Builders of small machines, such as belt axes, feeders and indexing tables, need a compact AC servo motor. It turns a shaft to a commanded angle, holds it there, and does so all day beside oil and washing spray. It must start the right way at switch-on, without a search move, and turn evenly at creeping speed. A gearbox may splash oil at the shaft.

We make drive components on our own lines and can pay for tooling, spread over 60,000 motors a year. The amplifier is a separate unit and already exists.

| Need | Target or limit |
|---|---|
| Output, continuous | 750 W: 2.39 N m at 3,000 rpm, in 40 °C air, on a 250 x 250 x 6 mm plate |
| Peak torque, top speed | 8.36 N m, 6,000 rpm |
| Amplifier | 200 V three-phase, 4.7 A rms rated, 16.9 A peak; 5 V and RS-485 for position |
| Position | 1,048,576 counts a turn |
| Cogging | 0.05 N m at most |
| Shaft load | 392 N across, 5 mm from the end, with 147 N along it, either way |
| Bearing life | 20,000 h at 3,000 rpm under that load |
| Mounting | 80 mm square flange, pilot 70 h7 x 3, four M6 on a 90 mm circle, screwed from the motor's side |
| Shaft | 19 h6 x 40, key 6 x 6 x 25, M6 in the end |
| Flying leads | power plug, four ways at 6.35 mm; encoder plug, six ways, IEEE 1394 shape |
| Lead pull | 60 N |
| Length behind the mounting face | 130 mm |
| Reach on the lead side | 55 mm from the axis |
| Mass with leads | 3.0 kg |
| Sealing | IP65, shaft opening and plugs excepted |
| Storage | down to -20 °C |
| Factory cost | 75 euros |

# The design

**Torque inside an 80 mm flange**

The mounting screws shape the body before anything magnetic does. Four M6 heads, 10 mm across, have to reach the flange from behind, so I cut a recess into each corner of the square. Its walls stand 25.5 mm from the axis and its root has a 7 mm radius, which leaves a head about 1 mm clear. The recess also limits the stator. With a 75 mm bore the frame is 1.46 mm thick at the recess roots, and I don't want to go thinner.

For the winding I compare a distributed one with one coil per tooth. Distributed end turns cross each other and stand taller at both ends, and length is limited. I take twelve teeth and ten poles, one coil each. A one-piece stator would need a winding needle in every slot, and a free lane for it. Separate teeth are wound from outside and then slid into a ring, joined by a rib and groove.

The stack is 128 sheets of 0.35 mm, 44.8 mm long, with a 47.6 mm bore. The rotor measures 46.6 mm over its wrap, so the air gap is 0.5 mm. Each coil has 36 turns of 0.85 mm wire, and four in series make a phase. If the gap field is 0.9 T, the torque constant is 3 x 0.933 x 0.991 x 144 x 0.9 x 0.0476 x 0.0448 / √2 = 0.542 N m/A, where 0.991 allows for two offset rows of magnets. That is 2.55 N m at 4.7 A, before drag.

Top speed is tighter. At 6,000 rpm the same constant gives 0.542 / 3 x 628 x √3, about 197 V between lines. That is nearly all the amplifier has, so 6,000 rpm is for light load.

Ten poles and twelve teeth cog 60 times a turn, every 6 degrees. I split the magnets into two rows set 3 degrees apart, so that the main cogging of one row opposes the other's. Each of the 20 magnets weighs 5.2 g and pulls outward with 44 N at top speed. Epoxy and a glass-tape wrap hold them.

**A frame that lets go when hot**

The frame could be die-cast in one piece with the front bracket, but 1 degree of draft over 65 mm takes 1.1 mm a side, and the recess roots have only 1.46 mm. An extrusion needs no draft. In steel its 75 cm³ would weigh 0.59 kg against 0.20 kg in aluminium, which would take the motor from 2.7 to 3.1 kg. So it is 6063-T6, sawn and bored, between two die-cast A380 brackets.

It is shrunk on the stator by 0.04 mm. At 90 °C aluminium outgrows steel by 75 x 11e-6 x 70 = 0.058 mm, and the grip is gone. Retaining adhesive therefore carries torque and heat, and a 3 mm pin through the frame into one tooth's back groove backs it up. At -20 °C the grip nearly doubles. I estimate 137 MPa in the thin roots, against a yield of 170.

Four M3 tie screws clamp the housing. At 0.8 N m each pulls about 0.8 / (0.2 x 0.003) = 1,330 N. Belt and thrust ask at most about 250 N of one screw.

**Carrying a belt next to an optical disc**

The bearings' middles lie 15 and 86.5 mm behind the mounting face. The belt, 35 mm in front of it, loads the front one with 392 x 121.5 / 71.5 = 666 N and the rear one with 274 N. A 6204 in front, at 12.7 kN, lasts (12.7 / 0.666)³ million turns, or 38,500 h. The 6202 behind also takes the 147 N thrust and the 90 N of a wave spring, an equivalent load of about 474 N: (7.8 / 0.474)³ gives 24,700 h.

I fix the rear bearing, because the encoder disc sits just behind it and the shaft's growth then goes forward. A circlip holds its inner ring and a screwed retainer its outer ring. The front outer ring slides against the spring.

The C45 shaft sees 19.6 N m at the front bearing, or 25 MPa at 20 mm. The peak torque puts 880 N on the key.

**A million counts for little money**

A bought encoder with its own housing, bearings and coupling would pay for all of those twice. The cost limit settles it: the disc runs on the motor's bearings. It is 39 mm glass with 1,024 lines, and the main board divides each line into 1,024 steps. Further tracks, U, V and W, give the pole angle within 30 electrical degrees at switch-on, so no search move is needed. A pin in the shaft clocks the hub to the magnets.

At the 17 mm track radius, 0.15 mm off centre would be half a degree of error. The disc therefore has 0.3 mm of play on its seat, and is centred by its lines on the turning shaft before its adhesive sets.

**Leads, water and oil**

A 6.2 mm lead leaving square to the side could not turn within the 15 mm allowed, so both leads leave flat along the motor's side. The power lead runs under a low cover across the frame's rear joint, the encoder lead through a rigid elbow. Each jacket carries a crimped hexagon ferrule, trapped between two moulded walls against pull and twist. Moulded rubber gaskets have a collar round the lead, and stops on the covers set their squeeze at about a fifth. O-rings seal both brackets.

The phases pass a window in the frame to a ring board, which joins the coils in star; silicone closes the window. The earth core goes round in a loop before its own screw on bare frame metal, so it is the last to be strained. The encoder cores have a loop too, which lets the cover lift off.

At the shaft a sprung lip faces the driven machine. It rubs at π x 0.02 x 100 = 6.3 m/s, so it is fluoro rubber.

**Making and opening it**

A motor takes 1,536 stator sheets, 92 million a year. They are stamped and interlocked in the die, so a tooth leaves the press whole. The castings keep 0.5 mm of stock on machined faces. Insulators and covers are moulded in flame-retardant PBT-GF30.

Wound teeth, board and resin make the stator, which drops into the hot frame against a shoulder. The phases are soldered through the open rear end. The front bracket goes on next; then the rotor comes in from behind with both bearings and the rear bracket, its 47 mm front bearing passing the 47.6 mm bore. Tie screws, oil seal, encoder and covers follow. In service, four screws free the encoder cover and three more the main board, which unplugs. A new disc has to be centred again.

**Where the targets stand**

- Rated torque: to be tested. The assumed gap field gives 2.55 N m, or 2.47 N m after drag, only 3% to spare, so the field with warm magnets has to be worked out first. Heat is to be tested too: copper loses 3 x 4.7² x 0.536 = 36 W cold and about 47 W hot, other losses some 25 W. I estimate 90 °C at the frame and 105 °C in the winding. The encoder lead's inner plug is rated to 105 °C, which leaves little margin.
- Peak torque: to be tested. The constant alone gives 9.2 N m at 16.9 A, and saturation takes some.
- 6,000 rpm: to be tested, at light load. The 197 V leaves almost nothing for the winding's own drop, so the amplifier must be able to weaken the field, which is still to be confirmed.
- Amplifier: 5 V and RS-485 met; whether its currents suffice hangs on the torque tests. Flange: met, 80 mm square, pilot 70 h7 x 3, four 7 mm holes on 90 mm. Plugs: met, four ways at 6.35 mm and six in IEEE 1394 shape. Shaft: missed, because its 19 mm fit begins 5.5 mm out from the mounting face, past the oil seal's 20 mm land, and is 34.5 mm long instead of 40. Before release the land, which is still 20 mm in the model, must come down to 19 mm, with an oil seal to match; a pulley then loses the shoulder it could stop against. Key and end thread: met, 6 x 6 x 25 and M6.
- Counts: met, 1,024 x 1,024. Start without a search: met by the pole tracks.
- Cogging and even running: to be tested.
- Shaft load: met by calculation, 25 MPa in the shaft, or 75 if a notch triples it, against about 250 for C45 in reversed bending. Bearing life: not shown yet. The sum gives 24,700 h at the rear, but I estimate 21,000 h at the tight end of the fits; that case and the grease's life at 90 °C must be worked out before release.
- Lead pull: to be tested, since the crimp decides it.
- Length: met, 115.2 of 130 mm, over the elbow's foot. Reach: met, 50 of 55 mm.
- Mass: met, 2.7 of 3.0 kg.
- IP65, and the shaft seal under splashed oil: to be tested.
- Storage at -20 °C: to be tested; the frame's thin roots are the weak spot, and their stress at the tightest shrink fit needs a sum.
- Cost: not costed, which the 75 euros require before release. The encoder without bearings and the interlocked sheets serve it.

design.py (build123d, millimetres) builds the pieces and their assembly, and ends with product, the parts list, where each made piece names the folder of its shop programs. Its other words: bodies: what moves as one, the first standing still; joins: how the copies of a body hold; joints: a tree, each at 0 in the pose drawn; cables: drawn only; order: each copy with the way it comes from, and how far; show: about six seconds of the product at work; stands: false if it is held, hung or bolted down; mounted: what a wall, door or bench holds; in_place: wound, tied or threaded where it sits; carries: the load of its use; yearly: how many are made in a year; spec: the ratings, loads, sizes and flows of such a product; drives: what moves each axis; tools: tool points with their payload. Part 1 of 3:

FILE: design.py
"""AC servo motor: 750 W, 200 V, 80 mm flange, 12 teeth, 10 poles, 20-bit optical encoder, oil seal, no brake."""

import functools
import math

from build123d import *


# The axial pieces have z along the shaft, toward its output end, and the lead outlets at -x.
# A name that ends in _AT is a station along the shaft, measured from the mounting face.

# ---- Body
SIDE = 80
BODY_L = 115
LOBE = 25.5  # from the axis to the walls of a corner recess
RECESS_R = 7
EDGE_R = 1.2
FRONT_L, FRAME_L, REAR_L = 23, 65, 7
GASKET_T, GASKET_GAP = 0.8, 0.65  # as cut, and squeezed
FRAME_AT = -FRONT_L
REAR_AT = FRAME_AT - FRAME_L
ENCODER_AT = REAR_AT - REAR_L
COVER_AT = ENCODER_AT - GASKET_GAP
COVER_L = BODY_L + COVER_AT
TIE_SCREW = (-35.5, 21.5)  # one of four, in a pinwheel
TIE_SCREW_L, TIE_TAP, TIE_WAY = 91, 6.6, 3.6
LOBE_CORE_D, LOBE_CORE_AT, TIE_THREAD_AT = 4.7, -7.5, -9.5  # the front bracket's lobes are cored up to the flange or the thread
TIE_PILOT_D, TIE_PILOT_AT = 2.3, -5.5  # cored ahead of the tap drill
COVER_SCREW, COVER_SCREW_L = (-22.5, 30.9), 20  # one of four, in the other lobes
DOWEL, DOWEL_D, DOWEL_L = (-21.5, 35.8), 5, 8  # clocks each bracket
DOWEL_DEPTH = DOWEL_L / 2 + 0.3

# ---- Fits and shop sizes
FIT = 0.015  # off a pilot's diameter, or on a sliding bore's
SLIP = 0.03
TIGHT = 0.04
SHRUNK = 0.04  # of the frame on the stator, over retaining adhesive
SEAT = 0.01  # m5 on the seat of the front bearing, or off the hole of an m6 dowel
LIGHT_SEAT = 0.005  # k5 on the seat of the rear bearing, which needs its C3 clearance to carry the thrust
STOCK = 0.5  # on the machined faces of castings
LEAD = 0.5  # lead-in chamfer
CAST_DRAFT, CORE_DRAFT, MOULD_DRAFT = 1, 2.3, 0.6
PITCH = {2: 0.4, 2.5: 0.45, 3: 0.5, 4: 0.7, 6: 1}
TAP_DRILL = {2: 1.6, 2.5: 2.05, 3: 2.5, 4: 3.3, 6: 5}
CLEAR = {2: 2.2, 2.5: 2.9, 3: 3.4, 4: 4.5}
DRILL_POINT = 140
STANDING = (Align.CENTER, Align.CENTER, Align.MIN)
# A size that ends in _TAP reaches to the tap's tip: 2.5 pitches of lead past the longest screw.

# ---- Mounting face: IEC 60072 style 80 flange, pilot 70 h7, four M6 on a 90 circle
FLANGE_T, FLANGE_CORNER, FLANGE_CORNER_R = 8, 3.6, 2
PILOT_D, PILOT_H = 70, 3
BOLT_CIRCLE, BOLT_HOLE = 90, 7
FACE_RECESS = (21.5, 31, 1)  # ring inside the pilot: radii, and depth under the mounting face

# ---- Bearings and seals
FRONT_BEARING = (20, 47, 14, 28.6)  # 6204-2Z/C3: bore, outside, width, inner ring's outside
REAR_BEARING = (15, 35, 11, 21.4)  # 6202-2Z/C3
FRONT_BEARING_AT = -22  # the rear face of each
REAR_BEARING_AT = -92
SEAL_D, SEAL_OD, SEAL_W = 20, 35, 7  # DIN 3760 AS
SEAL_GRIP, SEAL_LIP = 0.1, 0.3  # a side, in its bore and on the shaft
SEAL_FLOOR = PILOT_H - SEAL_W - 0.3
SPRING_OD, SPRING_ID, SPRING_T, SPRING_H = 46.6, 39.2, 0.6, 2.2  # fitted; 3.9 high when free
SPRING_PRESS = 0.15  # into each of its seats
SPRING_FLOOR = FRONT_BEARING_AT + FRONT_BEARING[2] + SPRING_H
WEB_HOLE = 28
FRONT_BOSS_R, FRONT_BOSS_END = 27.4, FRONT_BEARING_AT - 0.3
FRONT_ROOM_R, FRONT_WEB = 35.4, 4
RIBS, RIB_TURN, RIB_W, RIB_H = 4, 45, 3.6, 17.5
SPIGOT_L, REAR_SPIGOT_D = 3.5, 73  # the front spigot has the stator's diameter
ORING_CORD, GROOVE_DEEP, GROOVE_W, GROOVE_LAND = 1, 0.8, 1.5, 0.6
REAR_BOSS_R, REAR_ROOM_R, REAR_WEB = 23.2, 33, 3.5
REAR_FLOOR = REAR_BEARING_AT - REAR_AT  # in the rear bracket
REAR_BOSS_END = REAR_FLOOR + REAR_BEARING[2] - 0.2  # the retainer bears on the outer ring, which may be 0.12 narrow
REGISTER_D = 30
RETAINER_OD, RETAINER_ID, RETAINER_T = 46, 31, 2.28  # 13 gauge sheet
RETAINER_CIRCLE, RETAINER_TURN, RETAINER_SCREW_L = 20.2, 90, 16
RETAINER_HEAD_D, RETAINER_SINK = 5.6, 0.6  # countersunk, so far under the face
RETAINER_PEG_D, RETAINER_PEG_H, RETAINER_PEG_HOLE, RETAINER_PEG_DEPTH = 2.4, 1.2, 2.5, 1.5  # half-sheared; they centre and clock it on the boss
LUG_D = 8

# ---- Stator
TEETH = 12
STATOR_OD, STATOR_BORE = 75, 47.6  # the front bearing passes the bore
SHEETS, SHEET = 128, 0.35
STACK = SHEETS * SHEET
STACK_AT = -29.7  # front face
STACK_END_AT = STACK_AT - STACK
TOOTH_W, YOKE_X, NECK_X, SLOT_R = 6.2, 33.2, 24.8, 0.5
TIP_W, TIP_SLOPE = 10, 25
JOINT_R, JOINT_RIB = 36, 0.7  # rib and groove between neighbours
BACK_X, BACK_W = 35.9, 3.1  # a groove in each yoke's back: the winder holds the tooth by it, and one takes the stator pin
STATOR_PIN_D, STATOR_PIN_L, STATOR_PIN_AT = 3, 4, -70.5
LOCK_D, LOCK_H, LOCK_GRIP, TOOTH_LOCKS = 1.5, 0.2, 0.02, [(27, 0), (30.3, 0)]  # half-sheared pegs, by which the die presses the sheets into packs
PEG_X, PEG_Y, PEG_D, PEG_L, PEG_PLAY = 34.9, 4.8, 1.2, 1.5, 0.15
LINER_T, LINER_TIP, LINER_FLAP_X, LINER_PLAY = 0.2, 2.95, 23.3, 0.03
LINER_LAP, LINER_ROOM = 1.5, 1.7  # past the iron, and the insulator's step over it
LINER_L = STACK + 2 * LINER_LAP
END_PLATE, END_FLANGE_T, END_WALL_H = 2.2, 1.2, 6.4
END_INNER_X, END_INNER_W, END_OUTER_R, END_OUTER_W, END_FLANGE_R = 24.05, 11.6, 34.6, 14, 35.8
COIL_FROM, COIL_TO, COIL_CORNER = 25.1, YOKE_X - LINER_T, 0.9
COIL_STEPS = [(COIL_FROM, 2.5), (26.2, 3.3), (28.6, 4.1)]  # from where, and how thick: layers of 8, 8, 8, 7 and 5 turns
WIRE_D, WRAP_TURNS = 0.85, 2
PIN_D, PIN_L, PIN_DEEP, PIN_BARB, PIN_HOLE = 1, 7, 2.8, 1.08, 1.3  # terminal pins: the winder wraps the wire's ends on them
PIN_R, PIN_TURN, PIN_POST_D, PIN_POST_H, BOARD_REST_W = 34.8, 7.5, 2.6, 4.2, 5.8
BOARD_T = 1.6
RING_ID, RING_OD, RING_NOTCH_X = 49.6, 72.6, -35.6  # connection board
RING_AT = STACK_END_AT - END_WALL_H - BOARD_T
TERMINAL_R, TERMINAL_TURN, TERMINAL_HOLE = 29.6, 10, 1.4
RESIN_FRONT, RESIN_REAR, RESIN_STEP, RESIN_NOSE_R = 7, 9.4, 2.5, 35
STATOR_STOP_AT = STACK_END_AT - RESIN_REAR  # the frame's shoulder
WINDOW_AT, WINDOW_L, WINDOW_W, WINDOW_R, WINDOW_CHAMFER = -82.6, 4, 8, 1.7, 0.4
BAY_MOUTH, BAY_W, BAY_X = 6, 13.6, (-33.2, -31, -27.3)  # free of resin: where it widens, from and to, and where it ends
SEAL_THIN, SEAL_THICK = 1.9, 2.6  # silicone beside the rear spigot, and over the terminals
CORE_PITCH, CORE_FAN_X = 1.8, -35.5  # of the phases' cores in the window, and where they part

# ---- Rotor
POLES, ROW_OFFSET = 10, 3
CORE_BORE, CORE_R, CORE_FLAT = 22, 21.2, 19.7
TAB_W, TAB_H, TAB_PLAY, TAB_WAY = 3, 1, 0.05, 1.2  # a tab in the bore keys each pack to the shaft
CORE_LOCK_D, CORE_LOCK_R, CORE_LOCK_TURN, CORE_LOCK_HOLE = 2, 15.5, 30, 2.2
BOND, BOND_BEAD = 0.1, 0.3  # adhesive under the magnets, and squeezed out over the ridges between them
MAGNET_X = CORE_FLAT + BOND
MAGNET_W, MAGNET_T, MAGNET_EDGE, MAGNET_L = 11.8, 3.25, 1.3, 22.3
ROTOR_OD, WRAP_T = 46.6, 0.7
PLATE_OD, PLATE_T = 44, 1.9

# ---- Shaft: 19 h6 x 40, key DIN 6885 AB 6 x 6 x 25 in an open keyway, end tapped M6 x 10
SHAFT_D, SHAFT_L = 19, 40
KEY_W, KEY_L, KEYWAY, KEY_TURN = 6, 25, 3.5, 90  # the packs' keyway and the hub's pin lie on the key's side
KEY_GRIP = 0.02  # the keyway is P9
END_TAP = 12.5
LAND_AT, LAND_LEAD, LAND_EDGE = 4, 0.4, 0.12  # the seal's land ends in a square shoulder for the driven hub
COLLAR_D, NECK_D = 26, 19.5
COLLAR_AT = STACK_AT + PLATE_T
NECK_AT = STACK_END_AT - PLATE_T - 1
RELIEF_W, CORE_RELIEF_W, RELIEF = 1.5, 0.8, 0.25  # beside ground shoulders
CLIP_GROOVE, CLIP_SLOT, CLIP_T = 14.3, 1.1, 1  # DIN 471
STUB_D, STUB_L, STUB_TAP = 8, 5.5, 9.5
HUB_PIN_D, HUB_PIN_L, HUB_PIN_R, HUB_PIN_OUT = 2, 6, 5.5, 2.5  # ties the disc's pole tracks to the magnets

# ---- Encoder, with z rising rearward from the rear bracket
BASE_D, BASE_T, BASE_RIM, BASE_BORE, BASE_PILOT_H, BASE_FLAT_X = 66, 4, 4.8, 22, 1.5, -32.1
BASE_CIRCLE, BASE_TURN, BASE_SCREW_L = 30, 45, 10
GUIDE_D, GUIDE_L, GUIDE_UNDER, GUIDE_R, GUIDE_TURNS = 2.5, 18, 2, 22.5, (-34, 62)  # two dowels clock the base and the dust ring, and locate both boards
GUIDE_HOLE, GUIDE_FREE, GUIDE_DEPTH = 2.55, 2.9, 2.7  # in the boards; the bracket's second hole is wide
DISC_D, DISC_BORE, DISC_SEAT, DISC_T, DISC_Z, TRACK_R = 39, 12, 11.7, 1, 6.4, 17  # the seat leaves room to centre the disc by its lines
HUB_D, HUB_FLANGE_D, HUB_FLANGE_T, HUB_H, HUB_SCREW_L = 16, 20, 1.5, 8.4, 10
HUB_SLOT_L, HUB_SLOT_H = 8, 3
DUST_D, DUST_WALL, DUST_H, DUST_FORK_H = 54, 1.5, 9.2, 4
POST_CIRCLE, POST_TURNS, POST_D, POST_SCREW_L = 23.5, (82, 203, 306), 5.6, 14
EMITTER_D, EMITTER_FLANGE, EMITTER_H, EMITTER_LEGS, EMITTER_SEAT_D, EMITTER_SEAT_H = 3, 3.8, 5.16, 2.54, 6.4, 4
MAIN_Z, MAIN_T = BASE_T + DUST_H, 1.2
DETECTOR_T, DETECTOR_RADII, DETECTOR_SPAN = 0.8, (12, 25), (-41, 69)
DETECTOR_SCREW_R, DETECTOR_SCREW_TURNS, DETECTOR_SCREW_L = 22.2, (-20, 48), 4
WELL_RADII, WELL_SPAN, WELL_R, WELL_DEPTH = (13, 25), (-12, 40), 2, 2  # keeps the earthed base off the copper under the detector board
HEADER_R, HEADER_TURN, HEADER_ROWS, HEADER_PITCH, HEADER_PIN, HEADER_HOLE, HEADER_TAIL = 22, 22, 5, 1.27, 0.4, 0.65, 0.8
MATE_H, MATE_DEEP, MATE_HOLE = 4.4, 2.6, 0.7  # the stacker's socket, under the main board
SOCKET_X, SOCKET_W, SOCKET_L, SOCKET_H, SOCKET_PITCH = -21.5, 8, 4.2, 3.4, 1.25  # Molex PicoBlade, five ways

# ---- Encoder cover and elbow
COVER_WALL, COVER_END = 2.2, 1.8
NOTCH_X, NOTCH_Y, NOTCH_H, NOTCH_R = -30.3, 17.3, 5.3, 3.5  # round a tie screw's head
POCKET_R, POCKET_H = 4.2, 4.5  # round a cover screw's head
COVER_STOP_R, STOP_ROOM = 2.7, 0.2  # a cover lands on a stop round each screw, which sets its gasket's squeeze
ELBOW_AT, ELBOW_Y, ELBOW_TURN = -106.8, -3, -45
ELBOW_R, ELBOW_AXIS, ELBOW_DOME, ELBOW_L = 5.1, 5, -1.8, 9.8
ELBOW_HEEL, ELBOW_FOOT_T, ELBOW_EAR_R, ELBOW_SCREW, ELBOW_SCREW_L = 8.6, 3.5, 2.5, 8.3, 9.5
ELBOW_SEAT, ELBOW_STOP_R = 0.25, 2  # a flat on the cover's drafted side, and the stops that the elbow lands on
ELBOW_GASKET_T, ELBOW_GAP, ELBOW_WINDOW_W = 1.6, 1.25, 3  # thick enough to take up the error of two moulded faces
ELBOW_WAY_R, ELBOW_HOLE_U = 3.4, -1  # the room in its round end
ELBOW_COLLAR_R, ELBOW_COLLAR_SPAN = 3.7, (6.8, 10.6)
PLUG_SLOT_L, PLUG_SLOT_W = 8.6, 4
ELBOW_CLEAR, ELBOW_PILOT, ELBOW_PILOT_DEPTH, ELBOW_RIB_W, ELBOW_RIB_H = 2.4, 1.8, 6.75, 4.4, 7.6

# ---- Power outlet, with z rising from the frame's side
OUTLET_AT = -79.4
OUTLET_L, OUTLET_W, OUTLET_H, OUTLET_R, OUTLET_CUT = 29.4, 28, 10, 2.5, (6.3, 4.6)
OUTLET_DRAFT, OUTLET_WALL, OUTLET_SEAT, OUTLET_RECESS_R = 2, 1.8, 6.8, 3
OUTLET_CROWN_R, OUTLET_EDGE_R = 3, 1.2
OUTLET_SCREWS = [(11.8, 10), (11.8, -10), (-11.8, 10), (-11.8, -6.3)]
OUTLET_SCREW_L, OUTLET_TAP = 10, 5
OUTLET_GASKET_T, OUTLET_GAP = 1, 0.8
LEAD_Y, LEAD_Z, COLLAR_R, COLLAR_SPAN = 1.5, 4.2, 4.2, (12.3, 17.7)
EARTH, EARTH_TURN, EARTH_SCREW_L = (0.2, -9), 73, 5  # the earth's screw goes into the frame, under the outlet cover
TAG_RING, TAG_T, TAG_BARREL_D, TAG_BARREL = 5.5, 0.7, 2.6, (4, 8)
DAM_X, OUTLET_STOP_R = -5.8, 2.2  # a wall keeps the seal ahead of the frame's joint

# ---- Leads, plugs and labels
POWER_D, SIGNAL_D, CORE_D, PAIR_D = 6.2, 5.6, 1.6, 0.8
LEAD_GRIP = 0.3  # off the bores that seal on the jackets
# A hexagon ferrule is crimped on each jacket, and lies between two walls against pull, push and twist
POWER_FERRULE, SIGNAL_FERRULE = (8, 7.7, 3.5), (6.6, 2.6, 3)  # across flats, where it starts, length
FERRULE_PLAY, ANCHOR_T = 0.1, 1.1
JACKET_END = (POWER_FERRULE[1] - FERRULE_PLAY - ANCHOR_T, LEAD_Y, LEAD_Z)  # in the outlet
SIGNAL_END = (SIGNAL_FERRULE[1] - FERRULE_PLAY - ANCHOR_T, 0, ELBOW_AXIS)  # in the elbow
PLUG_PITCH, PLUG_BODY, PLUG_SILO, PLUG_T, PLUG_SILO_D, PLUG_WAY_D = 6.35, 16, 12, 8, 6, 4  # Universal Mate-N-Lok, four ways
GREY_T, GREY_L, GREY_NOSE_L, GREY_TIP_L = 10, 34, 10.5, 3
GREY_BACK, GREY_WAIST, GREY_FRONT = 7.2, 5.8, 8.5  # half widths
NOSE_W, NOSE_T = 11, 5.4  # IEEE 1394, six ways
SLEEVE_D, SLEEVE_L = 9, 21
BAND_AT, BAND_W, BAND_T, BAND_WIRE = -13.5, 3.6, 0.8, 1.1
LABEL_AT, LABEL_L, LABEL_W, LABEL_R, LABEL_T = -55, 35, 21, 2, 0.1
STICKER_AT, STICKER_D = -104.5, 9.5
LABEL_BORDER, STICKER_BORDER = 2.5, 1.5  # of clear film
TAPE_W = 9  # on the frame, beside the rear joint


def tan(degrees):
    return math.tan(math.radians(degrees))


def polar(r, degrees):
    return r * math.cos(math.radians(degrees)), r * math.sin(math.radians(degrees))


def circle_of(r, count, start=0):
    return [polar(r, start + 360 * k / count) for k in range(count)]


def pinwheel(x, y):
    return [(x, y), (-y, x), (-x, -y), (y, -x)]


def point_length(d):
    return d / 2 / tan(DRILL_POINT / 2)


def drill_depth(m, tap):
    return tap + 1.5 * PITCH[m] + 0.05


def outline_of(points):
    """A flat outline through (x, y) or (x, y, corner radius)."""
    with BuildSketch() as outline:
        Polygon(*[p[:2] for p in points], align=None)
        for x, y, r in (p for p in points if len(p) == 3):
            fillet(outline.vertices().sort_by_distance((x, y, 0))[0], r)
    face = outline.face()
    return face if face.normal_at().Z > 0 else -face


def revolved(points):
    """A round body about z through (r, z) or (r, z, corner radius)."""
    with BuildPart() as body:
        revolve(Plane.XZ * outline_of(points), Axis.Z)
    return body.part


def drilled(d, depth, mouth=0.0):
    """A blind hole down from z = 0, with the drill's point and a chamfered mouth."""
    return revolved([(0, 1), (d / 2 + mouth, 1), *([(d / 2 + mouth, 0), (d / 2, -mouth)] if mouth else []), (d / 2, -depth), (0, -depth - point_length(d))])


def tapped(m, tap):
    """A blind tapped hole down from z = 0."""
    core, deep = TAP_DRILL[m], drill_depth(m, tap)
    return revolved([(0, 1), (m / 2, 1), (m / 2, -tap), (core / 2, -tap), (core / 2, -deep), (0, -deep - point_length(core))])


def body_outline(inset=0.0):
    """The square with its four corner recesses."""
    far, near = SIDE / 2 - inset, LOBE - inset
    quarter = [pinwheel(far, near), pinwheel(near, near), pinwheel(near, far)]
    edge = max(EDGE_R - inset, 0.5)
    return outline_of([(*corner[k], r) for k in range(4) for corner, r in zip(quarter, (edge, RECESS_R + inset, edge))])


def spigot_profile(d, face, way):
    """From the joint face along a bracket's spigot, with its O-ring groove; way is the side that it stands on."""
    r, groove = (d - SLIP) / 2, d / 2 - GROOVE_DEEP
    steps = [(SIDE * 0.7, 0), (r, 0), (r, GROOVE_LAND), (groove, GROOVE_LAND), (groove, GROOVE_LAND + GROOVE_W), (r, GROOVE_LAND + GROOVE_W),
             (r, SPIGOT_L - 0.7), (r - 0.3, SPIGOT_L), (REAR_ROOM_R - 1, SPIGOT_L)]
    return [(radius, face + way * z) for radius, z in steps]


# ---------------------------------------------------------------- Housing

FRONT_SEAT_R = (FRONT_BEARING[1] + FIT) / 2
FRONT_FACE = [(SIDE * 0.7, 0), ((PILOT_D - FIT) / 2, 0), ((PILOT_D - FIT) / 2, PILOT_H - LEAD), ((PILOT_D - FIT) / 2 - LEAD, PILOT_H), (SEAL_OD / 2 + 0.3, PILOT_H)]
FRONT_SEAL_BORE = [(SEAL_OD / 2 + 0.3, PILOT_H), (SEAL_OD / 2, PILOT_H - 0.9), (SEAL_OD / 2, SEAL_FLOOR), (WEB_HOLE / 2, SEAL_FLOOR)]
FRONT_BORE = [(FRONT_BOSS_R + 1, FRONT_BOSS_END), (FRONT_SEAT_R + LEAD, FRONT_BOSS_END), (FRONT_SEAT_R, FRONT_BOSS_END + LEAD), (FRONT_SEAT_R, SPRING_FLOOR),
              (WEB_HOLE / 2, SPRING_FLOOR), (WEB_HOLE / 2, SEAL_FLOOR)]
REAR_SEAT_R = REAR_BEARING[1] / 2
REAR_BORE = [(REAR_BOSS_R + 1, REAR_BOSS_END), (REAR_SEAT_R + LEAD, REAR_BOSS_END), (REAR_SEAT_R, REAR_BOSS_END - LEAD), (REAR_SEAT_R, REAR_FLOOR),
             (REGISTER_D / 2, REAR_FLOOR), (REGISTER_D / 2, -REAR_L)]
BASE_SCREWS = circle_of(BASE_CIRCLE, 3, BASE_TURN)
BASE_LUGS = [(x, -y) for x, y in BASE_SCREWS]
RETAINER_SCREWS = circle_of(RETAINER_CIRCLE, 3, RETAINER_TURN)
RETAINER_PEGS = circle_of(RETAINER_CIRCLE, 3, RETAINER_TURN + 60)
GUIDES = [polar(GUIDE_R, a) for a in GUIDE_TURNS]
GUIDE_SEATS = [(x, -y) for x, y in GUIDES]
FRONT_SPIGOT, REAR_SPIGOT = spigot_profile(STATOR_OD, FRAME_AT, -1), spigot_profile(REAR_SPIGOT_D, 0, 1)
FRAME_BORE = [(STATOR_OD / 2 + 0.3, 0), (STATOR_OD / 2, -LEAD), (STATOR_OD / 2, STATOR_STOP_AT - FRAME_AT), (REAR_SPIGOT_D / 2, STATOR_STOP_AT - FRAME_AT),
              (REAR_SPIGOT_D / 2, LEAD - FRAME_L), (REAR_SPIGOT_D / 2 + 0.3, -FRAME_L)]


def side_plane(y, z):
    """On the outlet side of an axial piece, facing out."""
    return Plane((-SIDE / 2, y, z), x_dir=(0, 0, 1), z_dir=(-1, 0, 0))


def front_casting():
    half, cut, slope = SIDE / 2, SIDE / 2 - FLANGE_CORNER, tan(CORE_DRAFT)
    top, end, boss_end = PILOT_H + STOCK, FRAME_AT - SPIGOT_L - STOCK, FRONT_BOSS_END - STOCK
    inner, outer, deep = FACE_RECESS
    with BuildPart() as casting:
        flange = outline_of([(*p[k], FLANGE_CORNER_R) for k in range(4) for p in (pinwheel(half, cut), pinwheel(cut, half))])
        extrude(Plane.XY.offset(STOCK) * flange, -FLANGE_T - STOCK, taper=CAST_DRAFT)
        extrude(Plane.XY.offset(-FLANGE_T) * body_outline((FLANGE_T + STOCK) * tan(CAST_DRAFT)), FLANGE_T - FRONT_L - STOCK, taper=CAST_DRAFT)
        add(revolved([(0, 0), (PILOT_D / 2 + 2, 0), (PILOT_D / 2 + 2, STOCK), (PILOT_D / 2 + STOCK + 0.1, STOCK, 0.8), (PILOT_D / 2 + STOCK - 0.1, top), (0, top)]))  # pilot
        add(revolved([(0, FRAME_AT), (STATOR_OD / 2 + STOCK + 0.1, FRAME_AT), (STATOR_OD / 2 + STOCK - 0.1, end), (0, end)]))  # spigot
        add(revolved([(inner, top), (inner + 0.4, -deep, 1), (outer - 0.4, -deep, 1), (outer, top)]), mode=Mode.SUBTRACT)
        # Cores of the seal's bore, the bearing's bore and the room round its boss
        web = SPRING_FLOOR - STOCK
        add(revolved([(0, top), (SEAL_OD / 2 - 0.25, top), (SEAL_OD / 2 - 0.75, SEAL_FLOOR + STOCK, 0.8), (WEB_HOLE / 2 - 0.3, SEAL_FLOOR + STOCK), (WEB_HOLE / 2 - 0.6, web), (0, web)]), mode=Mode.SUBTRACT)
        add(revolved([(0, web), (FRONT_SEAT_R - 0.25 - slope * (web - boss_end), web, 0.8), (FRONT_SEAT_R - 0.25, boss_end), (FRONT_BOSS_R, boss_end),
                      (FRONT_BOSS_R - slope * (boss_end + FRONT_WEB), -FRONT_WEB, 1.5), (FRONT_ROOM_R + tan(CAST_DRAFT) * (end + FRONT_WEB), -FRONT_WEB, 1), (FRONT_ROOM_R, end), (0, end)]), mode=Mode.SUBTRACT)
        with BuildSketch(Plane.XY.offset(1 - FRONT_WEB)):  # ribs
            with PolarLocations((FRONT_BOSS_R + FRONT_ROOM_R) / 2, RIBS, RIB_TURN):
                Rectangle(FRONT_ROOM_R - FRONT_BOSS_R + 3, RIB_W)
        extrude(amount=-RIB_H - 1, taper=CORE_DRAFT)
        with BuildSketch(Plane.XY.offset(STOCK)):
            with PolarLocations(BOLT_CIRCLE / 2, 4, 45):
                Circle(BOLT_HOLE / 2 - 0.25)
        extrude(amount=-FLANGE_T - STOCK, taper=3.5, mode=Mode.SUBTRACT)
        for spot, d, start, stop in ((DOWEL, LOBE_CORE_D, FRAME_AT - STOCK, LOBE_CORE_AT), (TIE_SCREW, LOBE_CORE_D, FRAME_AT - STOCK, TIE_THREAD_AT), (TIE_SCREW, TIE_PILOT_D, TIE_THREAD_AT, TIE_PILOT_AT)):
            with BuildSketch(Plane.XY.offset(start)):
                with Locations(*pinwheel(*spot)):
                    Circle(d / 2)
            extrude(amount=stop - start, taper=2.5, mode=Mode.SUBTRACT)
    return casting.part


def make_front_bracket():
    with BuildPart() as bracket:
        add(front_casting())
        add(revolved([*FRONT_FACE, *FRONT_SEAL_BORE[1:], (0, SEAL_FLOOR), (0, 10), (FRONT_FACE[0][0], 10)]), mode=Mode.SUBTRACT)
        add(revolved([*FRONT_BORE, (0, SEAL_FLOOR), (0, -30), (FRONT_BORE[0][0], -30)]), mode=Mode.SUBTRACT)
        add(revolved([*FRONT_SPIGOT, (FRONT_SPIGOT[-1][0], -30), (FRONT_SPIGOT[0][0], -30)]), mode=Mode.SUBTRACT)
        with PolarLocations(BOLT_CIRCLE / 2, 4, 45):
            Cylinder(BOLT_HOLE / 2, 2 * FLANGE_T + 1, mode=Mode.SUBTRACT)
        with Locations(*[Plane((x, y, TIE_THREAD_AT), z_dir=(0, 0, -1)) for x, y in pinwheel(*TIE_SCREW)]):
            add(tapped(3, TIE_TAP), mode=Mode.SUBTRACT)
        with Locations(Plane((*DOWEL, FRAME_AT), z_dir=(0, 0, -1))):
            add(drilled(DOWEL_D - SEAT, DOWEL_DEPTH + LEAD, 0.3), mode=Mode.SUBTRACT)
    return bracket.part


def make_frame():
    with BuildPart() as frame:
        extrude(body_outline(), -FRAME_L)
        add(revolved([(0, 0), *FRAME_BORE, (0, -FRAME_L)]), mode=Mode.SUBTRACT)
        with Locations(*pinwheel(*TIE_SCREW)):
            Hole(TIE_WAY / 2)
        with Locations(Plane((*DOWEL, 0)), Plane((*DOWEL, -FRAME_L), z_dir=(0, 0, -1))):
            add(drilled(DOWEL_D + SLIP, DOWEL_DEPTH + LEAD, 0.3), mode=Mode.SUBTRACT)
        for grow, deep, taper in ((0, 6, 0), (WINDOW_CHAMFER, WINDOW_CHAMFER, 45)):  # for the phases' cores
            with BuildSketch(side_plane(0, WINDOW_AT - FRAME_AT)):
                RectangleRounded(WINDOW_L + 2 * grow, WINDOW_W + 2 * grow, WINDOW_R + grow)
            extrude(amount=-deep, taper=taper, mode=Mode.SUBTRACT)
        for spots, d in ((OUTLET_SCREWS[:2], 2.5), ([EARTH], 3), ([(STATOR_PIN_AT - OUTLET_AT, 0)], STATOR_PIN_D - SEAT)):  # M2.5, M3 and the stator pin, through the wall
            with Locations(*[side_plane(y, OUTLET_AT + x - FRAME_AT) for x, y in spots]):
                Hole(d / 2, 6)
    return frame.part


def rear_casting():
    slope, top, floor, boss_end, back = tan(3.2), SPIGOT_L + STOCK, REAR_WEB - REAR_L, REAR_BOSS_END + STOCK, -REAR_L - STOCK
    with BuildPart() as casting:
        extrude(Plane.XY.offset(back) * body_outline(), STOCK - back, taper=CAST_DRAFT)
        add(revolved([(0, 0), (REAR_SPIGOT_D / 2 + STOCK + 0.1, 0), (REAR_SPIGOT_D / 2 + STOCK - 0.1, top), (0, top)]))  # spigot
        add(revolved([(0, 0), (REAR_BOSS_R + 1, 0), (REAR_BOSS_R + 1, boss_end), (0, boss_end)]))  # bearing boss
        add(revolved([(REAR_BOSS_R - 0.2, boss_end), (REAR_BOSS_R - 0.2 + slope * (boss_end - floor), floor, 1.5), (REAR_ROOM_R - slope * (top - floor), floor, 1.5),
                      (REAR_ROOM_R, top), (REAR_ROOM_R, boss_end)]), mode=Mode.SUBTRACT)
        seat = REAR_FLOOR + STOCK
        add(revolved([(0, boss_end), (REAR_SEAT_R - 0.25, boss_end), (REAR_SEAT_R - 0.25 - slope * (boss_end - seat), seat, 0.8), (REGISTER_D / 2 - 0.3, seat),
                      (REGISTER_D / 2 - 0.65, back), (0, back)]), mode=Mode.SUBTRACT)
        with BuildSketch(Plane.XY.offset(floor - 1)):  # lugs for the encoder
            with Locations(*BASE_LUGS):
                Circle(LUG_D / 2)
        extrude(amount=1 - floor, taper=5)
    return casting.part


def make_rear_bracket():
    with BuildPart() as bracket:
        add(rear_casting())
        add(revolved([*REAR_SPIGOT, (REAR_SPIGOT[-1][0], 10), (REAR_SPIGOT[0][0], 10)]), mode=Mode.SUBTRACT)
        add(revolved([*REAR_BORE[:-1], (REGISTER_D / 2, 0.3 - REAR_L), (REGISTER_D / 2 + 0.3, -REAR_L), (SIDE, -REAR_L), (SIDE, -10), (0, -10), (0, 10), (REAR_BORE[0][0], 10)]), mode=Mode.SUBTRACT)
        with Locations(*[(x, y, 0) for x, y in pinwheel(*TIE_SCREW)]):
            Hole(CLEAR[3] / 2, REAR_L + 1)
        with Locations(*[Plane((x, y, -REAR_L), z_dir=(0, 0, -1)) for x, y in RETAINER_SCREWS]):
            CounterSinkHole(CLEAR[2.5] / 2, RETAINER_HEAD_D / 2 + RETAINER_SINK, counter_sink_angle=90)
        with Locations(*[(x, y, REAR_BOSS_END) for x, y in RETAINER_PEGS]):
            add(drilled(RETAINER_PEG_HOLE, RETAINER_PEG_DEPTH, 0.3), mode=Mode.SUBTRACT)
        with Locations(*[(x, y, -REAR_L) for x, y in (*BASE_LUGS, *pinwheel(*COVER_SCREW))]):  # M3, tapped through
            Hole(3 / 2, REAR_L + 2)
        for seat, d in zip(GUIDE_SEATS, (GUIDE_D + SLIP, GUIDE_FREE)):
            with Locations(Plane((*seat, -REAR_L), z_dir=(0, 0, -1))):
                add(drilled(d, GUIDE_DEPTH, 0.3), mode=Mode.SUBTRACT)
        with Locations(DOWEL):
            add(drilled(DOWEL_D - SEAT, DOWEL_DEPTH + LEAD, 0.3), mode=Mode.SUBTRACT)
        with Locations(*[side_plane(y, OUTLET_AT + x - REAR_AT) for x, y in OUTLET_SCREWS[2:]]):
            add(tapped(2.5, OUTLET_TAP), mode=Mode.SUBTRACT)
    return bracket.part


TIE_HEAD_D, TIE_HEAD_H, TIE_KEY, TIE_SOCKET, TIE_THREAD = 5.5, 3, 2.5, 1.5, 18  # ISO 4762 head; longer than stock screws
TIE_KNURLS, TIE_KNURL, TIE_KNURL_SPAN = 24, 0.08, (0.4, 2.7)


def tie_screw_profile(threaded=3):
    r, tip, t = 3 / 2, -TIE_SCREW_L, threaded / 2
    shank = [(t, tip + TIE_THREAD), (r, tip + TIE_THREAD + 0.5)] if t < r else []
    return [(0, tip), (t - 0.3, tip), (t, tip + 0.3), *shank, (r, -0.1), (r + 0.1, 0), (TIE_HEAD_D / 2, 0), (TIE_HEAD_D / 2, TIE_HEAD_H - 0.3), (TIE_HEAD_D / 2 - 0.3, TIE_HEAD_H), (0, TIE_HEAD_H)]


def make_tie_screw():
    with BuildPart() as screw:
        add(revolved(tie_screw_profile()))
        with BuildSketch(Plane.XY.offset(TIE_HEAD_H)):
            RegularPolygon(TIE_KEY / 2, 6, major_radius=False)
        extrude(amount=-TIE_SOCKET, mode=Mode.SUBTRACT)
        with BuildSketch(Plane.XY.offset(TIE_KNURL_SPAN[0])):  # straight knurl
            with PolarLocations(TIE_HEAD_D / 2 + TIE_KNURL, TIE_KNURLS):
                RegularPolygon(2 * TIE_KNURL, 4)
        extrude(amount=TIE_HEAD_H, mode=Mode.SUBTRACT)
    return screw.part


def make_retainer():
    with BuildPart() as retainer:
        with BuildSketch():
            Circle(RETAINER_OD / 2)
            Circle(RETAINER_ID / 2, mode=Mode.SUBTRACT)
            with Locations(*RETAINER_SCREWS):
                Circle(2.5 / 2, mode=Mode.SUBTRACT)
        extrude(amount=RETAINER_T)
        with Locations(*RETAINER_PEGS):
            Cylinder(RETAINER_PEG_D / 2, RETAINER_T + RETAINER_PEG_H, align=STANDING)
            Cylinder(RETAINER_PEG_D / 2, RETAINER_PEG_H, align=STANDING, mode=Mode.SUBTRACT)
    return retainer.part


# ---------------------------------------------------------------- Stator

TURNS = [360 * k / TEETH for k in range(TEETH)]
PEGS = [(PEG_X, PEG_Y), (PEG_X, -PEG_Y)]
TIP_X = NECK_X - (TIP_W - TOOTH_W) / 2 * tan(TIP_SLOPE)
PINS = [[polar(PIN_R, turn + s * PIN_TURN) for s in (-1, 1)] for turn in TURNS]  # the two ends of each coil
PIN_FOOT = PIN_POST_H - PIN_DEEP
TERMINALS = [polar(TERMINAL_R, 180 + k * TERMINAL_TURN) for k in (-1, 0, 1)]  # U, V, W
CORE_LANES = [k * CORE_PITCH for k in (1, 0, -1)]


def slot_outline():
    """Half a slot, beside the tooth that lies along x."""
    return [(20, TIP_W / 2), (TIP_X, TIP_W / 2, 0.25), (NECK_X, TOOTH_W / 2, SLOT_R), (YOKE_X, TOOTH_W / 2, SLOT_R), (YOKE_X, 12), (20, 12)]


def back_groove():
    return outline_of([(BACK_X, -BACK_W / 2, 0.2), (SIDE / 2, -BACK_W / 2), (SIDE / 2, BACK_W / 2), (BACK_X, BACK_W / 2, 0.2)])


def make_stator_lamination():
    half = 180 / TEETH
    with BuildPart() as lamination:
        with BuildSketch():
            Circle((STATOR_OD + SHRUNK) / 2)
            Circle(STATOR_BORE / 2, mode=Mode.SUBTRACT)
            Polygon((0, 0), polar(STATOR_OD, -half), polar(STATOR_OD, half), align=None, mode=Mode.INTERSECT)
            add([outline_of(slot_outline()), outline_of([(p[0], -p[1], *p[2:]) for p in slot_outline()]), back_groove()], mode=Mode.SUBTRACT)
            with Locations(polar(JOINT_R, half)):
                Circle(JOINT_RIB)
            with Locations(polar(JOINT_R, -half)):
                Circle(JOINT_RIB + SLIP, mode=Mode.SUBTRACT)
            with Locations(*PEGS):
                Circle(PEG_D / 2, mode=Mode.SUBTRACT)
        extrude(amount=SHEET)
        with Locations(*TOOTH_LOCKS):  # a pack's first sheet is pierced here, which parts it from the last pack
            Cylinder(LOCK_D / 2, SHEET + LOCK_H, align=STANDING)
            Cylinder((LOCK_D - LOCK_GRIP) / 2, LOCK_H, align=STANDING, mode=Mode.SUBTRACT)
    return lamination.part


@functools.cache
def insulator_body():
    neck, corner = TOOTH_W / 2, COIL_CORNER - LINER_T
    with BuildPart() as body:
        with BuildSketch(Plane.YZ.offset(END_INNER_X + 0.5)):  # saddle that the coil bends over
            add(outline_of([(-neck, 0), (neck, 0), (neck, END_PLATE, corner), (-neck, END_PLATE, corner)]))
        extrude(amount=COIL_TO - END_INNER_X)
        with BuildSketch():  # inner coil support
            with Locations(((END_INNER_X + COIL_FROM) / 2, 0)):
                RectangleRounded(COIL_FROM - END_INNER_X, END_INNER_W, 0.3)
        extrude(amount=END_WALL_H, taper=MOULD_DRAFT)
        for x, r, wide, high in ((COIL_TO, END_OUTER_R, END_OUTER_W, END_WALL_H), (YOKE_X + 0.2, END_FLANGE_R, END_OUTER_W + 2, END_FLANGE_T)):  # outer support, flange on the yoke
            with BuildSketch():
                Circle(r)
                with Locations((x, 0)):
                    Rectangle(10, wide, align=(Align.MIN, Align.CENTER), mode=Mode.INTERSECT)
            extrude(amount=high, taper=MOULD_DRAFT)
        r = (PEG_D - PEG_PLAY) / 2
        with Locations(*PEGS):  # locate it until the coil holds it
            add(revolved([(0, 0), (r, 0), (r, 0.3 - PEG_L), (r - 0.15, -PEG_L), (0, -PEG_L)]))
    return body.part


@functools.cache
def terminal_insulator_body():
    """At the rear, the outer support steps down to two posts; its middle carries the connection board."""
    with BuildPart() as body:
        add(insulator_body())
        with BuildSketch():
            with Locations(*PINS[0]):
                Circle(PIN_POST_D / 2)
        extrude(amount=PIN_POST_H, taper=MOULD_DRAFT)
        with BuildSketch(Plane.XY.offset(PIN_POST_H)):
            with Locations(*[(PIN_R, s * (BOARD_REST_W + END_OUTER_W) / 2) for s in (1, -1)]):
                Rectangle(6, END_OUTER_W)
        extrude(amount=END_WALL_H, taper=-MOULD_DRAFT, mode=Mode.SUBTRACT)
    return body.part


def insulator_room():
    """Under an insulator: over both slots, where the liners end, and over the pack's pegs."""
    with BuildPart() as room:
        with Locations(*[(YOKE_X + 0.1, s * (TOOTH_W + 8) / 2) for s in (1, -1)]):
            Box(12, 8, LINER_ROOM, align=(Align.MAX, Align.CENTER, Align.MIN))
        with Locations(*TOOTH_LOCKS):
            Cylinder(LOCK_D / 2 + 0.2, 2 * LOCK_H, align=STANDING)
    return room.part


def make_insulator():
    with BuildPart() as insulator:
        add(insulator_body())
        add(insulator_room(), mode=Mode.SUBTRACT)
    return insulator.part


def make_terminal_insulator():
    with BuildPart() as insulator:
        add(terminal_insulator_body())
        add(insulator_room(), mode=Mode.SUBTRACT)
        with Locations(*[(x, y, PIN_POST_H) for x, y in PINS[0]]):
            Hole(PIN_D / 2, PIN_DEEP)
    return insulator.part


def make_terminal_pin():
    """Barbed in its post, and pointed to find the board's hole."""
    r, barb = PIN_D / 2, PIN_BARB / 2
    return revolved([(0, 0), (r - 0.15, 0), (r, 0.4), (barb, PIN_DEEP - 0.8), (r, PIN_DEEP - 0.8), (r, PIN_L - 0.5), (r - 0.35, PIN_L), (0, PIN_L)])


def liner_path():
    """The liner's outside: the flap between two phases, the yoke, the tooth's flank and its tip."""
    y, flap = TOOTH_W / 2, lambda x: (x, x * tan(180 / TEETH) - LINER_PLAY)
    tip = Vector(NECK_X, y) + Vector(*polar(LINER_TIP, 90 + TIP_SLOPE))
    return [flap(LINER_FLAP_X), flap(YOKE_X), (YOKE_X, y), (NECK_X, y), (tip.X, tip.Y)]


def make_slot_liner():
    """Creased film that goes all round one side of a coil; the flap is folded in after winding."""
    with BuildPart() as liner:
        with BuildSketch():
            with BuildLine() as section:
                FilletPolyline(*liner_path(), radius=SLOT_R)
                offset(section.wire(), LINER_T, side=Side.LEFT)
            make_face()
        extrude(amount=LINER_L / 2, both=True)
    return liner.part


@functools.cache
def coil_body():
    """The winding's outside, with its two ends wrapped on the terminal pins."""
    wide, long, post = TOOTH_W + 2 * LINER_T, STACK + 2 * END_PLATE, -STACK / 2 - PIN_POST_H
    with BuildPart() as body:
        for x, build in COIL_STEPS:
            with BuildSketch(Plane.YZ.offset(x)):
                RectangleRounded(wide + 2 * build, long + 2 * build, COIL_CORNER + build)
            extrude(amount=COIL_TO - x)
        with BuildSketch(Plane.YZ.offset(COIL_TO - WIRE_D)):
            with Locations(*[(y, post - 0.6 * WIRE_D) for _, y in PINS[0]]):
                Circle(WIRE_D / 2)
        extrude(amount=2 * WIRE_D)
        with BuildSketch(Plane.XY.offset(post)):
            with Locations(*PINS[0]):
                Circle(PIN_D / 2 + WIRE_D)
        extrude(amount=-WRAP_TURNS * WIRE_D)
    return body.part


def make_coil():
    wide, long, edge = TOOTH_W + 2 * LINER_T, STACK + 2 * END_PLATE, WIRE_D / 2 - 0.05
    with BuildPart() as coil:
        add(coil_body())
        with BuildSketch(Plane.YZ):
            RectangleRounded(wide, long, COIL_CORNER)
        extrude(amount=YOKE_X, mode=Mode.SUBTRACT)
        with BuildSketch(Plane.YZ.offset(COIL_TO - edge)):  # the first turn is round, and clears the liner's crease
            RectangleRounded(wide, long, COIL_CORNER)
        extrude(amount=edge, taper=-30, mode=Mode.SUBTRACT)
        with Locations(*PINS[0]):
            Hole(PIN_D / 2)
    return coil.part


def connection_outline():
    with BuildSketch() as outline:
        Circle(RING_OD / 2)
        Circle(RING_ID / 2, mode=Mode.SUBTRACT)
        with Locations((RING_NOTCH_X, 0)):  # the stator pin passes here
            RectangleRounded(4, BAY_MOUTH + 0.6, 1, align=(Align.MAX, Align.CENTER), mode=Mode.SUBTRACT)
    return outline.face()


def make_connection_board():
    with BuildPart() as board:
        extrude(connection_outline(), BOARD_T)
        with Locations(*[p for pair in PINS for p in pair]):
            Hole(PIN_HOLE / 2)
        with Locations(*TERMINALS):
            Hole(TERMINAL_HOLE / 2)
    return board.part


def bay_outline():
    """On the connection board's back, from the frame's window to the three terminals."""
    (neck, wide, end), half = BAY_X, [BAY_MOUTH / 2, BAY_W / 2]
    side = [(-SIDE / 2, half[0]), (neck, half[0]), (wide, half[1]), (end, half[1], 1)]
    return outline_of([*side, *[(p[0], -p[1], *p[2:]) for p in side[::-1]]])


def make_encapsulation():
    """Resin, cast under vacuum over both coil ends; z = 0 is the middle of the stack."""
    bore, outer, end = STATOR_BORE / 2 + 0.05, (STATOR_OD + SHRUNK) / 2, STACK / 2
    board, middle = RING_AT - STACK_AT + end, STACK_AT - end
    rear = Pos(0, 0, -end) * Rot(180, 0, 0)
    with BuildPart() as cap:
        add(revolved([(bore, end), (outer, end), (outer, end + RESIN_STEP), (RESIN_NOSE_R, end + RESIN_STEP), (RESIN_NOSE_R, end + RESIN_FRONT, 0.5), (bore, end + RESIN_FRONT, 0.5)]))
        add(revolved([(bore, -end), (outer, -end), (outer, -end - RESIN_REAR, 0.5), (bore, -end - RESIN_REAR, 0.5)]))
        with BuildSketch():  # it fills the back grooves, all but the stator pin's
            add([Rot(0, 0, turn) * back_groove() for turn in TURNS if turn != 180])
            Circle(outer, mode=Mode.INTERSECT)
        extrude(amount=end, both=True)
        with BuildSketch():
            RegularPolygon(YOKE_X + 0.1, TEETH, major_radius=False, rotation=180 / TEETH)
        extrude(amount=end + LINER_ROOM, both=True, mode=Mode.SUBTRACT)
        for inside in (coil_body(), Pos(0, 0, end) * insulator_body(), rear * terminal_insulator_body()):
            with PolarLocations(0, TEETH):
                add(inside, mode=Mode.SUBTRACT)
        with BuildSketch(Plane.XY.offset(-end - PIN_POST_H)):
            with Locations(*[p for pair in PINS for p in pair]):
                Circle(PIN_D / 2)
        extrude(amount=PIN_DEEP - PIN_L, mode=Mode.SUBTRACT)
        extrude(Plane.XY.offset(board) * connection_outline(), BOARD_T, mode=Mode.SUBTRACT)
        extrude(Plane.XY.offset(board) * bay_outline(), -RESIN_REAR, mode=Mode.SUBTRACT)  # the terminals stay free for soldering
        funnel = [(BACK_W / 2, 0.1 - end), (BACK_W / 2, -end - END_FLANGE_T), (BAY_MOUTH / 2, board + BOARD_T), (BAY_MOUTH / 2, -end - RESIN_REAR)]  # leads the stator pin into its groove
        extrude(Plane.YZ.offset(-BACK_X) * outline_of([*funnel, *[(-y, z) for y, z in funnel[::-1]]]), -4, mode=Mode.SUBTRACT)
        with Locations(side_plane(EARTH[1], OUTLET_AT + EARTH[0] - middle)):  # room for the earth screw's tip
            Hole(CLEAR[3] / 2, EARTH_SCREW_L - 0.5)
    return cap.solids().sort_by(SortBy.VOLUME)[-1]


def make_terminal_seal():
    """Silicone over the three phases' solder joints; it fills the frame's window and beds the cores. z = 0 is the connection board's back."""
    with BuildPart() as seal:
        with BuildSketch(side_plane(0, WINDOW_AT - RING_AT)):
            RectangleRounded(WINDOW_L, WINDOW_W, WINDOW_R)
        extrude(amount=-3)
        Cylinder((STATOR_OD + SHRUNK) / 2, 2 * WINDOW_L, mode=Mode.SUBTRACT)
        extrude(bay_outline(), -SEAL_THIN)
        with BuildSketch():
            add(bay_outline())
            with Locations((BAY_X[1], 0)):
                Rectangle(10, 2 * BAY_W, align=(Align.MIN, Align.CENTER), mode=Mode.INTERSECT)
        extrude(amount=-SEAL_THICK)
        with BuildSketch(side_plane(0, 0.2 - CORE_D / 2)):  # the cores lie side by side, and part for their terminals
            RectangleRounded(CORE_D + 0.4, 2 * CORE_PITCH + CORE_D, CORE_D / 2 - 0.1)
        extrude(amount=-SIDE / 2 - CORE_FAN_X, mode=Mode.SUBTRACT)
        with BuildSketch():
            for y, terminal in zip(CORE_LANES, TERMINALS):
                if y:
                    SlotArc(Edge.make_tangent_arc((CORE_FAN_X, y), (1, 0), terminal), CORE_D)
                else:
                    SlotCenterPoint(((CORE_FAN_X + terminal[0]) / 2, 0), terminal, CORE_D)
        extrude(amount=-CORE_D, mode=Mode.SUBTRACT)
    return seal.part


# ---------------------------------------------------------------- Rotor

REAR_SHOULDER_AT = REAR_BEARING_AT + REAR_BEARING[2]
STUB_END_AT = ENCODER_AT - STUB_L
JOURNALS = {  # ground: diameter, from, to
    "output": (SHAFT_D - 0.006, LAND_AT + RELIEF_W, SHAFT_L),
    "land": (SEAL_D - 0.05, SPRING_FLOOR - SPRING_H + 1, LAND_AT - LAND_LEAD),
    "front": (FRONT_BEARING[0] + SEAT, FRONT_BEARING_AT + RELIEF_W, SPRING_FLOOR - SPRING_H + 1),
    "rear": (REAR_BEARING[0] + LIGHT_SEAT, REAR_BEARING_AT, REAR_SHOULDER_AT - RELIEF_W),
    "stub": (STUB_D - FIT, STUB_END_AT, ENCODER_AT - RELIEF_W),
}
KEYWAYS = {  # width, the floor's radius, and from where to where; each runs out at one end
    "key": (KEY_W - KEY_GRIP, SHAFT_D / 2 - KEYWAY, SHAFT_L - KEY_L, SHAFT_L + KEY_W),
    "packs": (TAB_W + TAB_PLAY, CORE_BORE / 2 - TAB_WAY, NECK_AT - TAB_W, STACK_AT + (TAB_W + TAB_PLAY) / 2),
}
HUB_PIN, HUB_PIN_DEPTH = polar(HUB_PIN_R, KEY_TURN), HUB_PIN_L - HUB_PIN_OUT + LEAD
CORE_LOCKS = circle_of(CORE_LOCK_R, 3, CORE_LOCK_TURN)
CORE_HOLES = [(x, -y) for x, y in CORE_LOCKS]

def shaft_profile(stock=0.0):
    """From the output end to the encoder's; stock stands on the ground journals."""
    out, land, front, rear, stub = (d / 2 + stock for d, _, _ in JOURNALS.values())
    collar, core, step = COLLAR_D / 2, (CORE_BORE + TIGHT) / 2, JOURNALS["front"][2]
    clip, end = REAR_BEARING_AT - CLIP_SLOT, REAR_BEARING[0] / 2 - 0.05
    relief = lambda r, a, b: [(r - stock - RELIEF, a), (r - stock - RELIEF, b)]
    return [(out - LEAD - stock, SHAFT_L), (out, SHAFT_L - LEAD - stock), (out, LAND_AT + RELIEF_W), *relief(out, LAND_AT + RELIEF_W, LAND_AT),
            (land - LAND_EDGE, LAND_AT), (land, LAND_AT - LAND_LEAD), (land, step), (front, step - 0.2),
            (front, FRONT_BEARING_AT + RELIEF_W), *relief(front, FRONT_BEARING_AT + RELIEF_W, FRONT_BEARING_AT),
            (collar - LEAD, FRONT_BEARING_AT), (collar, FRONT_BEARING_AT - LEAD), (collar, COLLAR_AT),
            *relief(core + stock, COLLAR_AT, COLLAR_AT - CORE_RELIEF_W), (core, COLLAR_AT - CORE_RELIEF_W), (core, NECK_AT + 1), (core - 0.3, NECK_AT), (NECK_D / 2, NECK_AT, 0.8),
            (NECK_D / 2, REAR_SHOULDER_AT + 0.3), (NECK_D / 2 - 0.3, REAR_SHOULDER_AT), *relief(rear, REAR_SHOULDER_AT, REAR_SHOULDER_AT - RELIEF_W),
            (rear, REAR_SHOULDER_AT - RELIEF_W), (rear, REAR_BEARING_AT), (CLIP_GROOVE / 2, REAR_BEARING_AT), (CLIP_GROOVE / 2, clip), (end, clip),
            (end, ENCODER_AT + LEAD), (end - LEAD, ENCODER_AT), *relief(stub, ENCODER_AT, ENCODER_AT - RELIEF_W),
            (stub, ENCODER_AT - RELIEF_W), (stub, STUB_END_AT + LEAD + stock), (stub - LEAD - stock, STUB_END_AT)]


def make_shaft():
    with BuildPart() as shaft:
        add(revolved([(0, SHAFT_L), *shaft_profile(), (0, STUB_END_AT)]))
        for m, tap, face in ((6, END_TAP, Plane((0, 0, SHAFT_L))), (4, STUB_TAP, Plane((0, 0, STUB_END_AT), z_dir=(0, 0, -1)))):
            with Locations(face):
                add(tapped(m, tap), mode=Mode.SUBTRACT)
                add(revolved([(0, 0), (m / 2 + LEAD, 0), (0, -(m / 2 + LEAD) / tan(30))]), mode=Mode.SUBTRACT)  # 60 degree centre
        for wide, floor, start, end in KEYWAYS.values():
            with BuildSketch(Plane((0, floor, (start + end) / 2), x_dir=(0, 0, 1), z_dir=(0, 1, 0))):
                SlotOverall(end - start, wide)
            extrude(amount=KEY_W, mode=Mode.SUBTRACT)
        with Locations(Plane((*HUB_PIN, ENCODER_AT), z_dir=(0, 0, -1))):
            add(drilled(HUB_PIN_D, HUB_PIN_DEPTH), mode=Mode.SUBTRACT)  # H7 for the m6 pin
    return shaft.part


def core_outline():
    with BuildSketch() as outline:
        Circle(CORE_R)
        with PolarLocations(CORE_FLAT, POLES):  # a seat for each magnet, between two ridges
            Rectangle(MAGNET_T, MAGNET_W + 2 * BOND, align=(Align.MIN, Align.CENTER), mode=Mode.SUBTRACT)
    return outline.face()


def make_rotor_lamination():
    """The seats stand half the rows' offset from the tab, so a pack that is turned over makes the second row; the pegs of each go into the other's holes."""
    with BuildPart() as lamination:
        with BuildSketch():
            add(Rot(0, 0, -ROW_OFFSET / 2) * core_outline())
            Circle(CORE_BORE / 2, mode=Mode.SUBTRACT)
            with Locations((CORE_BORE / 2, 0)):
                RectangleRounded(2 * TAB_H, TAB_W, 0.3)
            with Locations(*CORE_HOLES):
                Circle(CORE_LOCK_HOLE / 2, mode=Mode.SUBTRACT)
        extrude(amount=SHEET)
        with Locations(*CORE_LOCKS):
            Cylinder(CORE_LOCK_D / 2, SHEET + LOCK_H, align=STANDING)
            Cylinder((CORE_LOCK_D - LOCK_GRIP) / 2, LOCK_H, align=STANDING, mode=Mode.SUBTRACT)
    return lamination.part


def magnet_outline():
    w = MAGNET_W / 2
    with BuildSketch() as loaf:
        with BuildLine():
            Polyline((MAGNET_EDGE, w), (0, w), (0, -w), (MAGNET_EDGE, -w))
            ThreePointArc((MAGNET_EDGE, -w), (MAGNET_T, 0), (MAGNET_EDGE, w))
        make_face()
    return loaf.face()


def make_magnet():
    with BuildPart() as magnet:
        extrude(magnet_outline(), MAGNET_L / 2, both=True)
    return magnet.part


def make_magnet_adhesive():
    """The bed of one row of magnets."""
    with BuildPart() as bed:
        with BuildSketch():
            Circle(CORE_R + BOND_BEAD)
            add(core_outline(), mode=Mode.SUBTRACT)
            with PolarLocations(MAGNET_X, POLES):
                add(magnet_outline(), mode=Mode.SUBTRACT)
        extrude(amount=MAGNET_L / 2, both=True)
    return bed.part


def tube(outside, inside, long):
    with BuildPart() as ring:
        with BuildSketch():
            Circle(outside / 2)
            Circle(inside / 2, mode=Mode.SUBTRACT)
        extrude(amount=long)
    return ring.part


def make_rotor_wrap():
    """Cured on the magnets' crowns, and turned round."""
    with BuildPart() as wrap:
        with BuildSketch(Plane.XY.offset(-STACK / 2)):
            Circle(ROTOR_OD / 2)
            Circle(ROTOR_OD / 2 - WRAP_T, mode=Mode.SUBTRACT)
        extrude(amount=STACK)
        for s in (1, -1):
            with BuildSketch():
                with PolarLocations(MAGNET_X, POLES, s * ROW_OFFSET / 2):
                    add(magnet_outline())
            extrude(amount=s * STACK / 2, mode=Mode.SUBTRACT)
    return wrap.part


def make_balance_plate():
    return tube(PLATE_OD, CORE_BORE, PLATE_T)


# ---------------------------------------------------------------- Encoder

POSTS = [polar(POST_CIRCLE, a) for a in POST_TURNS]
DETECTOR_SCREWS = [polar(DETECTOR_SCREW_R, a) for a in DETECTOR_SCREW_TURNS]
HEADER = Rot(0, 0, HEADER_TURN) * Pos(HEADER_R, 0)
HEADER_PINS = [(s * HEADER_PITCH / 2, ((HEADER_ROWS - 1) / 2 - k) * HEADER_PITCH) for k in range(HEADER_ROWS) for s in (-1, 1)]  # from pin 1 on
HEADER_HOLES = [tuple((HEADER * Pos(p)).position)[:2] for p in HEADER_PINS]
EMITTER_HOLES = [(TRACK_R + s * EMITTER_LEGS / 2, 0) for s in (-1, 1)]
BASE_R, BASE_PILOT_R, BASE_RECESS_R = BASE_D / 2 - 0.05, (REGISTER_D - SLIP) / 2, DUST_D / 2 + 0.1
BASE_UNDERSIDE = [(BASE_BORE / 2, -BASE_PILOT_H), (BASE_PILOT_R - 0.3, -BASE_PILOT_H), (BASE_PILOT_R, 0.3 - BASE_PILOT_H), (BASE_PILOT_R, 0), (BASE_R, 0)]
BASE_TOP = [(BASE_R, BASE_RIM - LEAD), (BASE_R - LEAD, BASE_RIM), (BASE_RECESS_R + 0.3, BASE_RIM), (BASE_RECESS_R, BASE_RIM - 0.3), (BASE_RECESS_R, BASE_T), (BASE_BORE / 2, BASE_T)]
HUB_OUTSIDE = [(DISC_SEAT / 2 - 0.3, HUB_H), (DISC_SEAT / 2, HUB_H - 0.3), (DISC_SEAT / 2, DISC_Z), (HUB_FLANGE_D / 2, DISC_Z),
               (HUB_FLANGE_D / 2, DISC_Z - HUB_FLANGE_T), (HUB_D / 2, DISC_Z - HUB_FLANGE_T), (HUB_D / 2, 0.3), (HUB_D / 2 - 0.3, 0)]
HUB_INSIDE = [(STUB_D / 2 + 0.3, 0), (STUB_D / 2, 0.3), (STUB_D / 2, DISC_Z), (CLEAR[4] / 2, DISC_Z), (CLEAR[4] / 2, HUB_H)]


def ring_sector(radii, span, corner):
    with BuildSketch() as outline:
        Circle(radii[1])
        Circle(radii[0], mode=Mode.SUBTRACT)
        Polygon((0, 0), *[polar(50, a) for a in span], align=None, mode=Mode.INTERSECT)
        fillet(outline.vertices(), corner)
    return outline.face()


def well_outline():
    return ring_sector(WELL_RADII, WELL_SPAN, WELL_R)


def base_reliefs():
    """As cast: a well under the detector board's copper and the pin header's tails, and a flat that clears a rib of the cover."""
    high = BASE_RIM + 2 * STOCK
    with BuildPart() as relief:
        with BuildSketch(Plane.XY.offset(BASE_T + STOCK)):
            add(well_outline())
        extrude(amount=-WELL_DEPTH - STOCK, taper=5)
        fillet(relief.faces().sort_by(Axis.Z)[0].edges(), 0.8)
        with BuildSketch(Plane.XY.offset(-STOCK)):
            with Locations((BASE_FLAT_X, 0)):
                Rectangle(4, BASE_D / 2, align=(Align.MAX, Align.CENTER))
        extrude(amount=high, taper=-CAST_DRAFT)
    return relief.part


def make_encoder_base():
    with BuildPart() as base:
        add(revolved([*BASE_UNDERSIDE, *BASE_TOP]))
        add(base_reliefs(), mode=Mode.SUBTRACT)
        for spots, d in ((BASE_SCREWS, CLEAR[3]), (POSTS, 2.5), (DETECTOR_SCREWS, 2), (GUIDES, GUIDE_D - SEAT)):
            with Locations(*spots):
                Hole(d / 2)
    return base.part
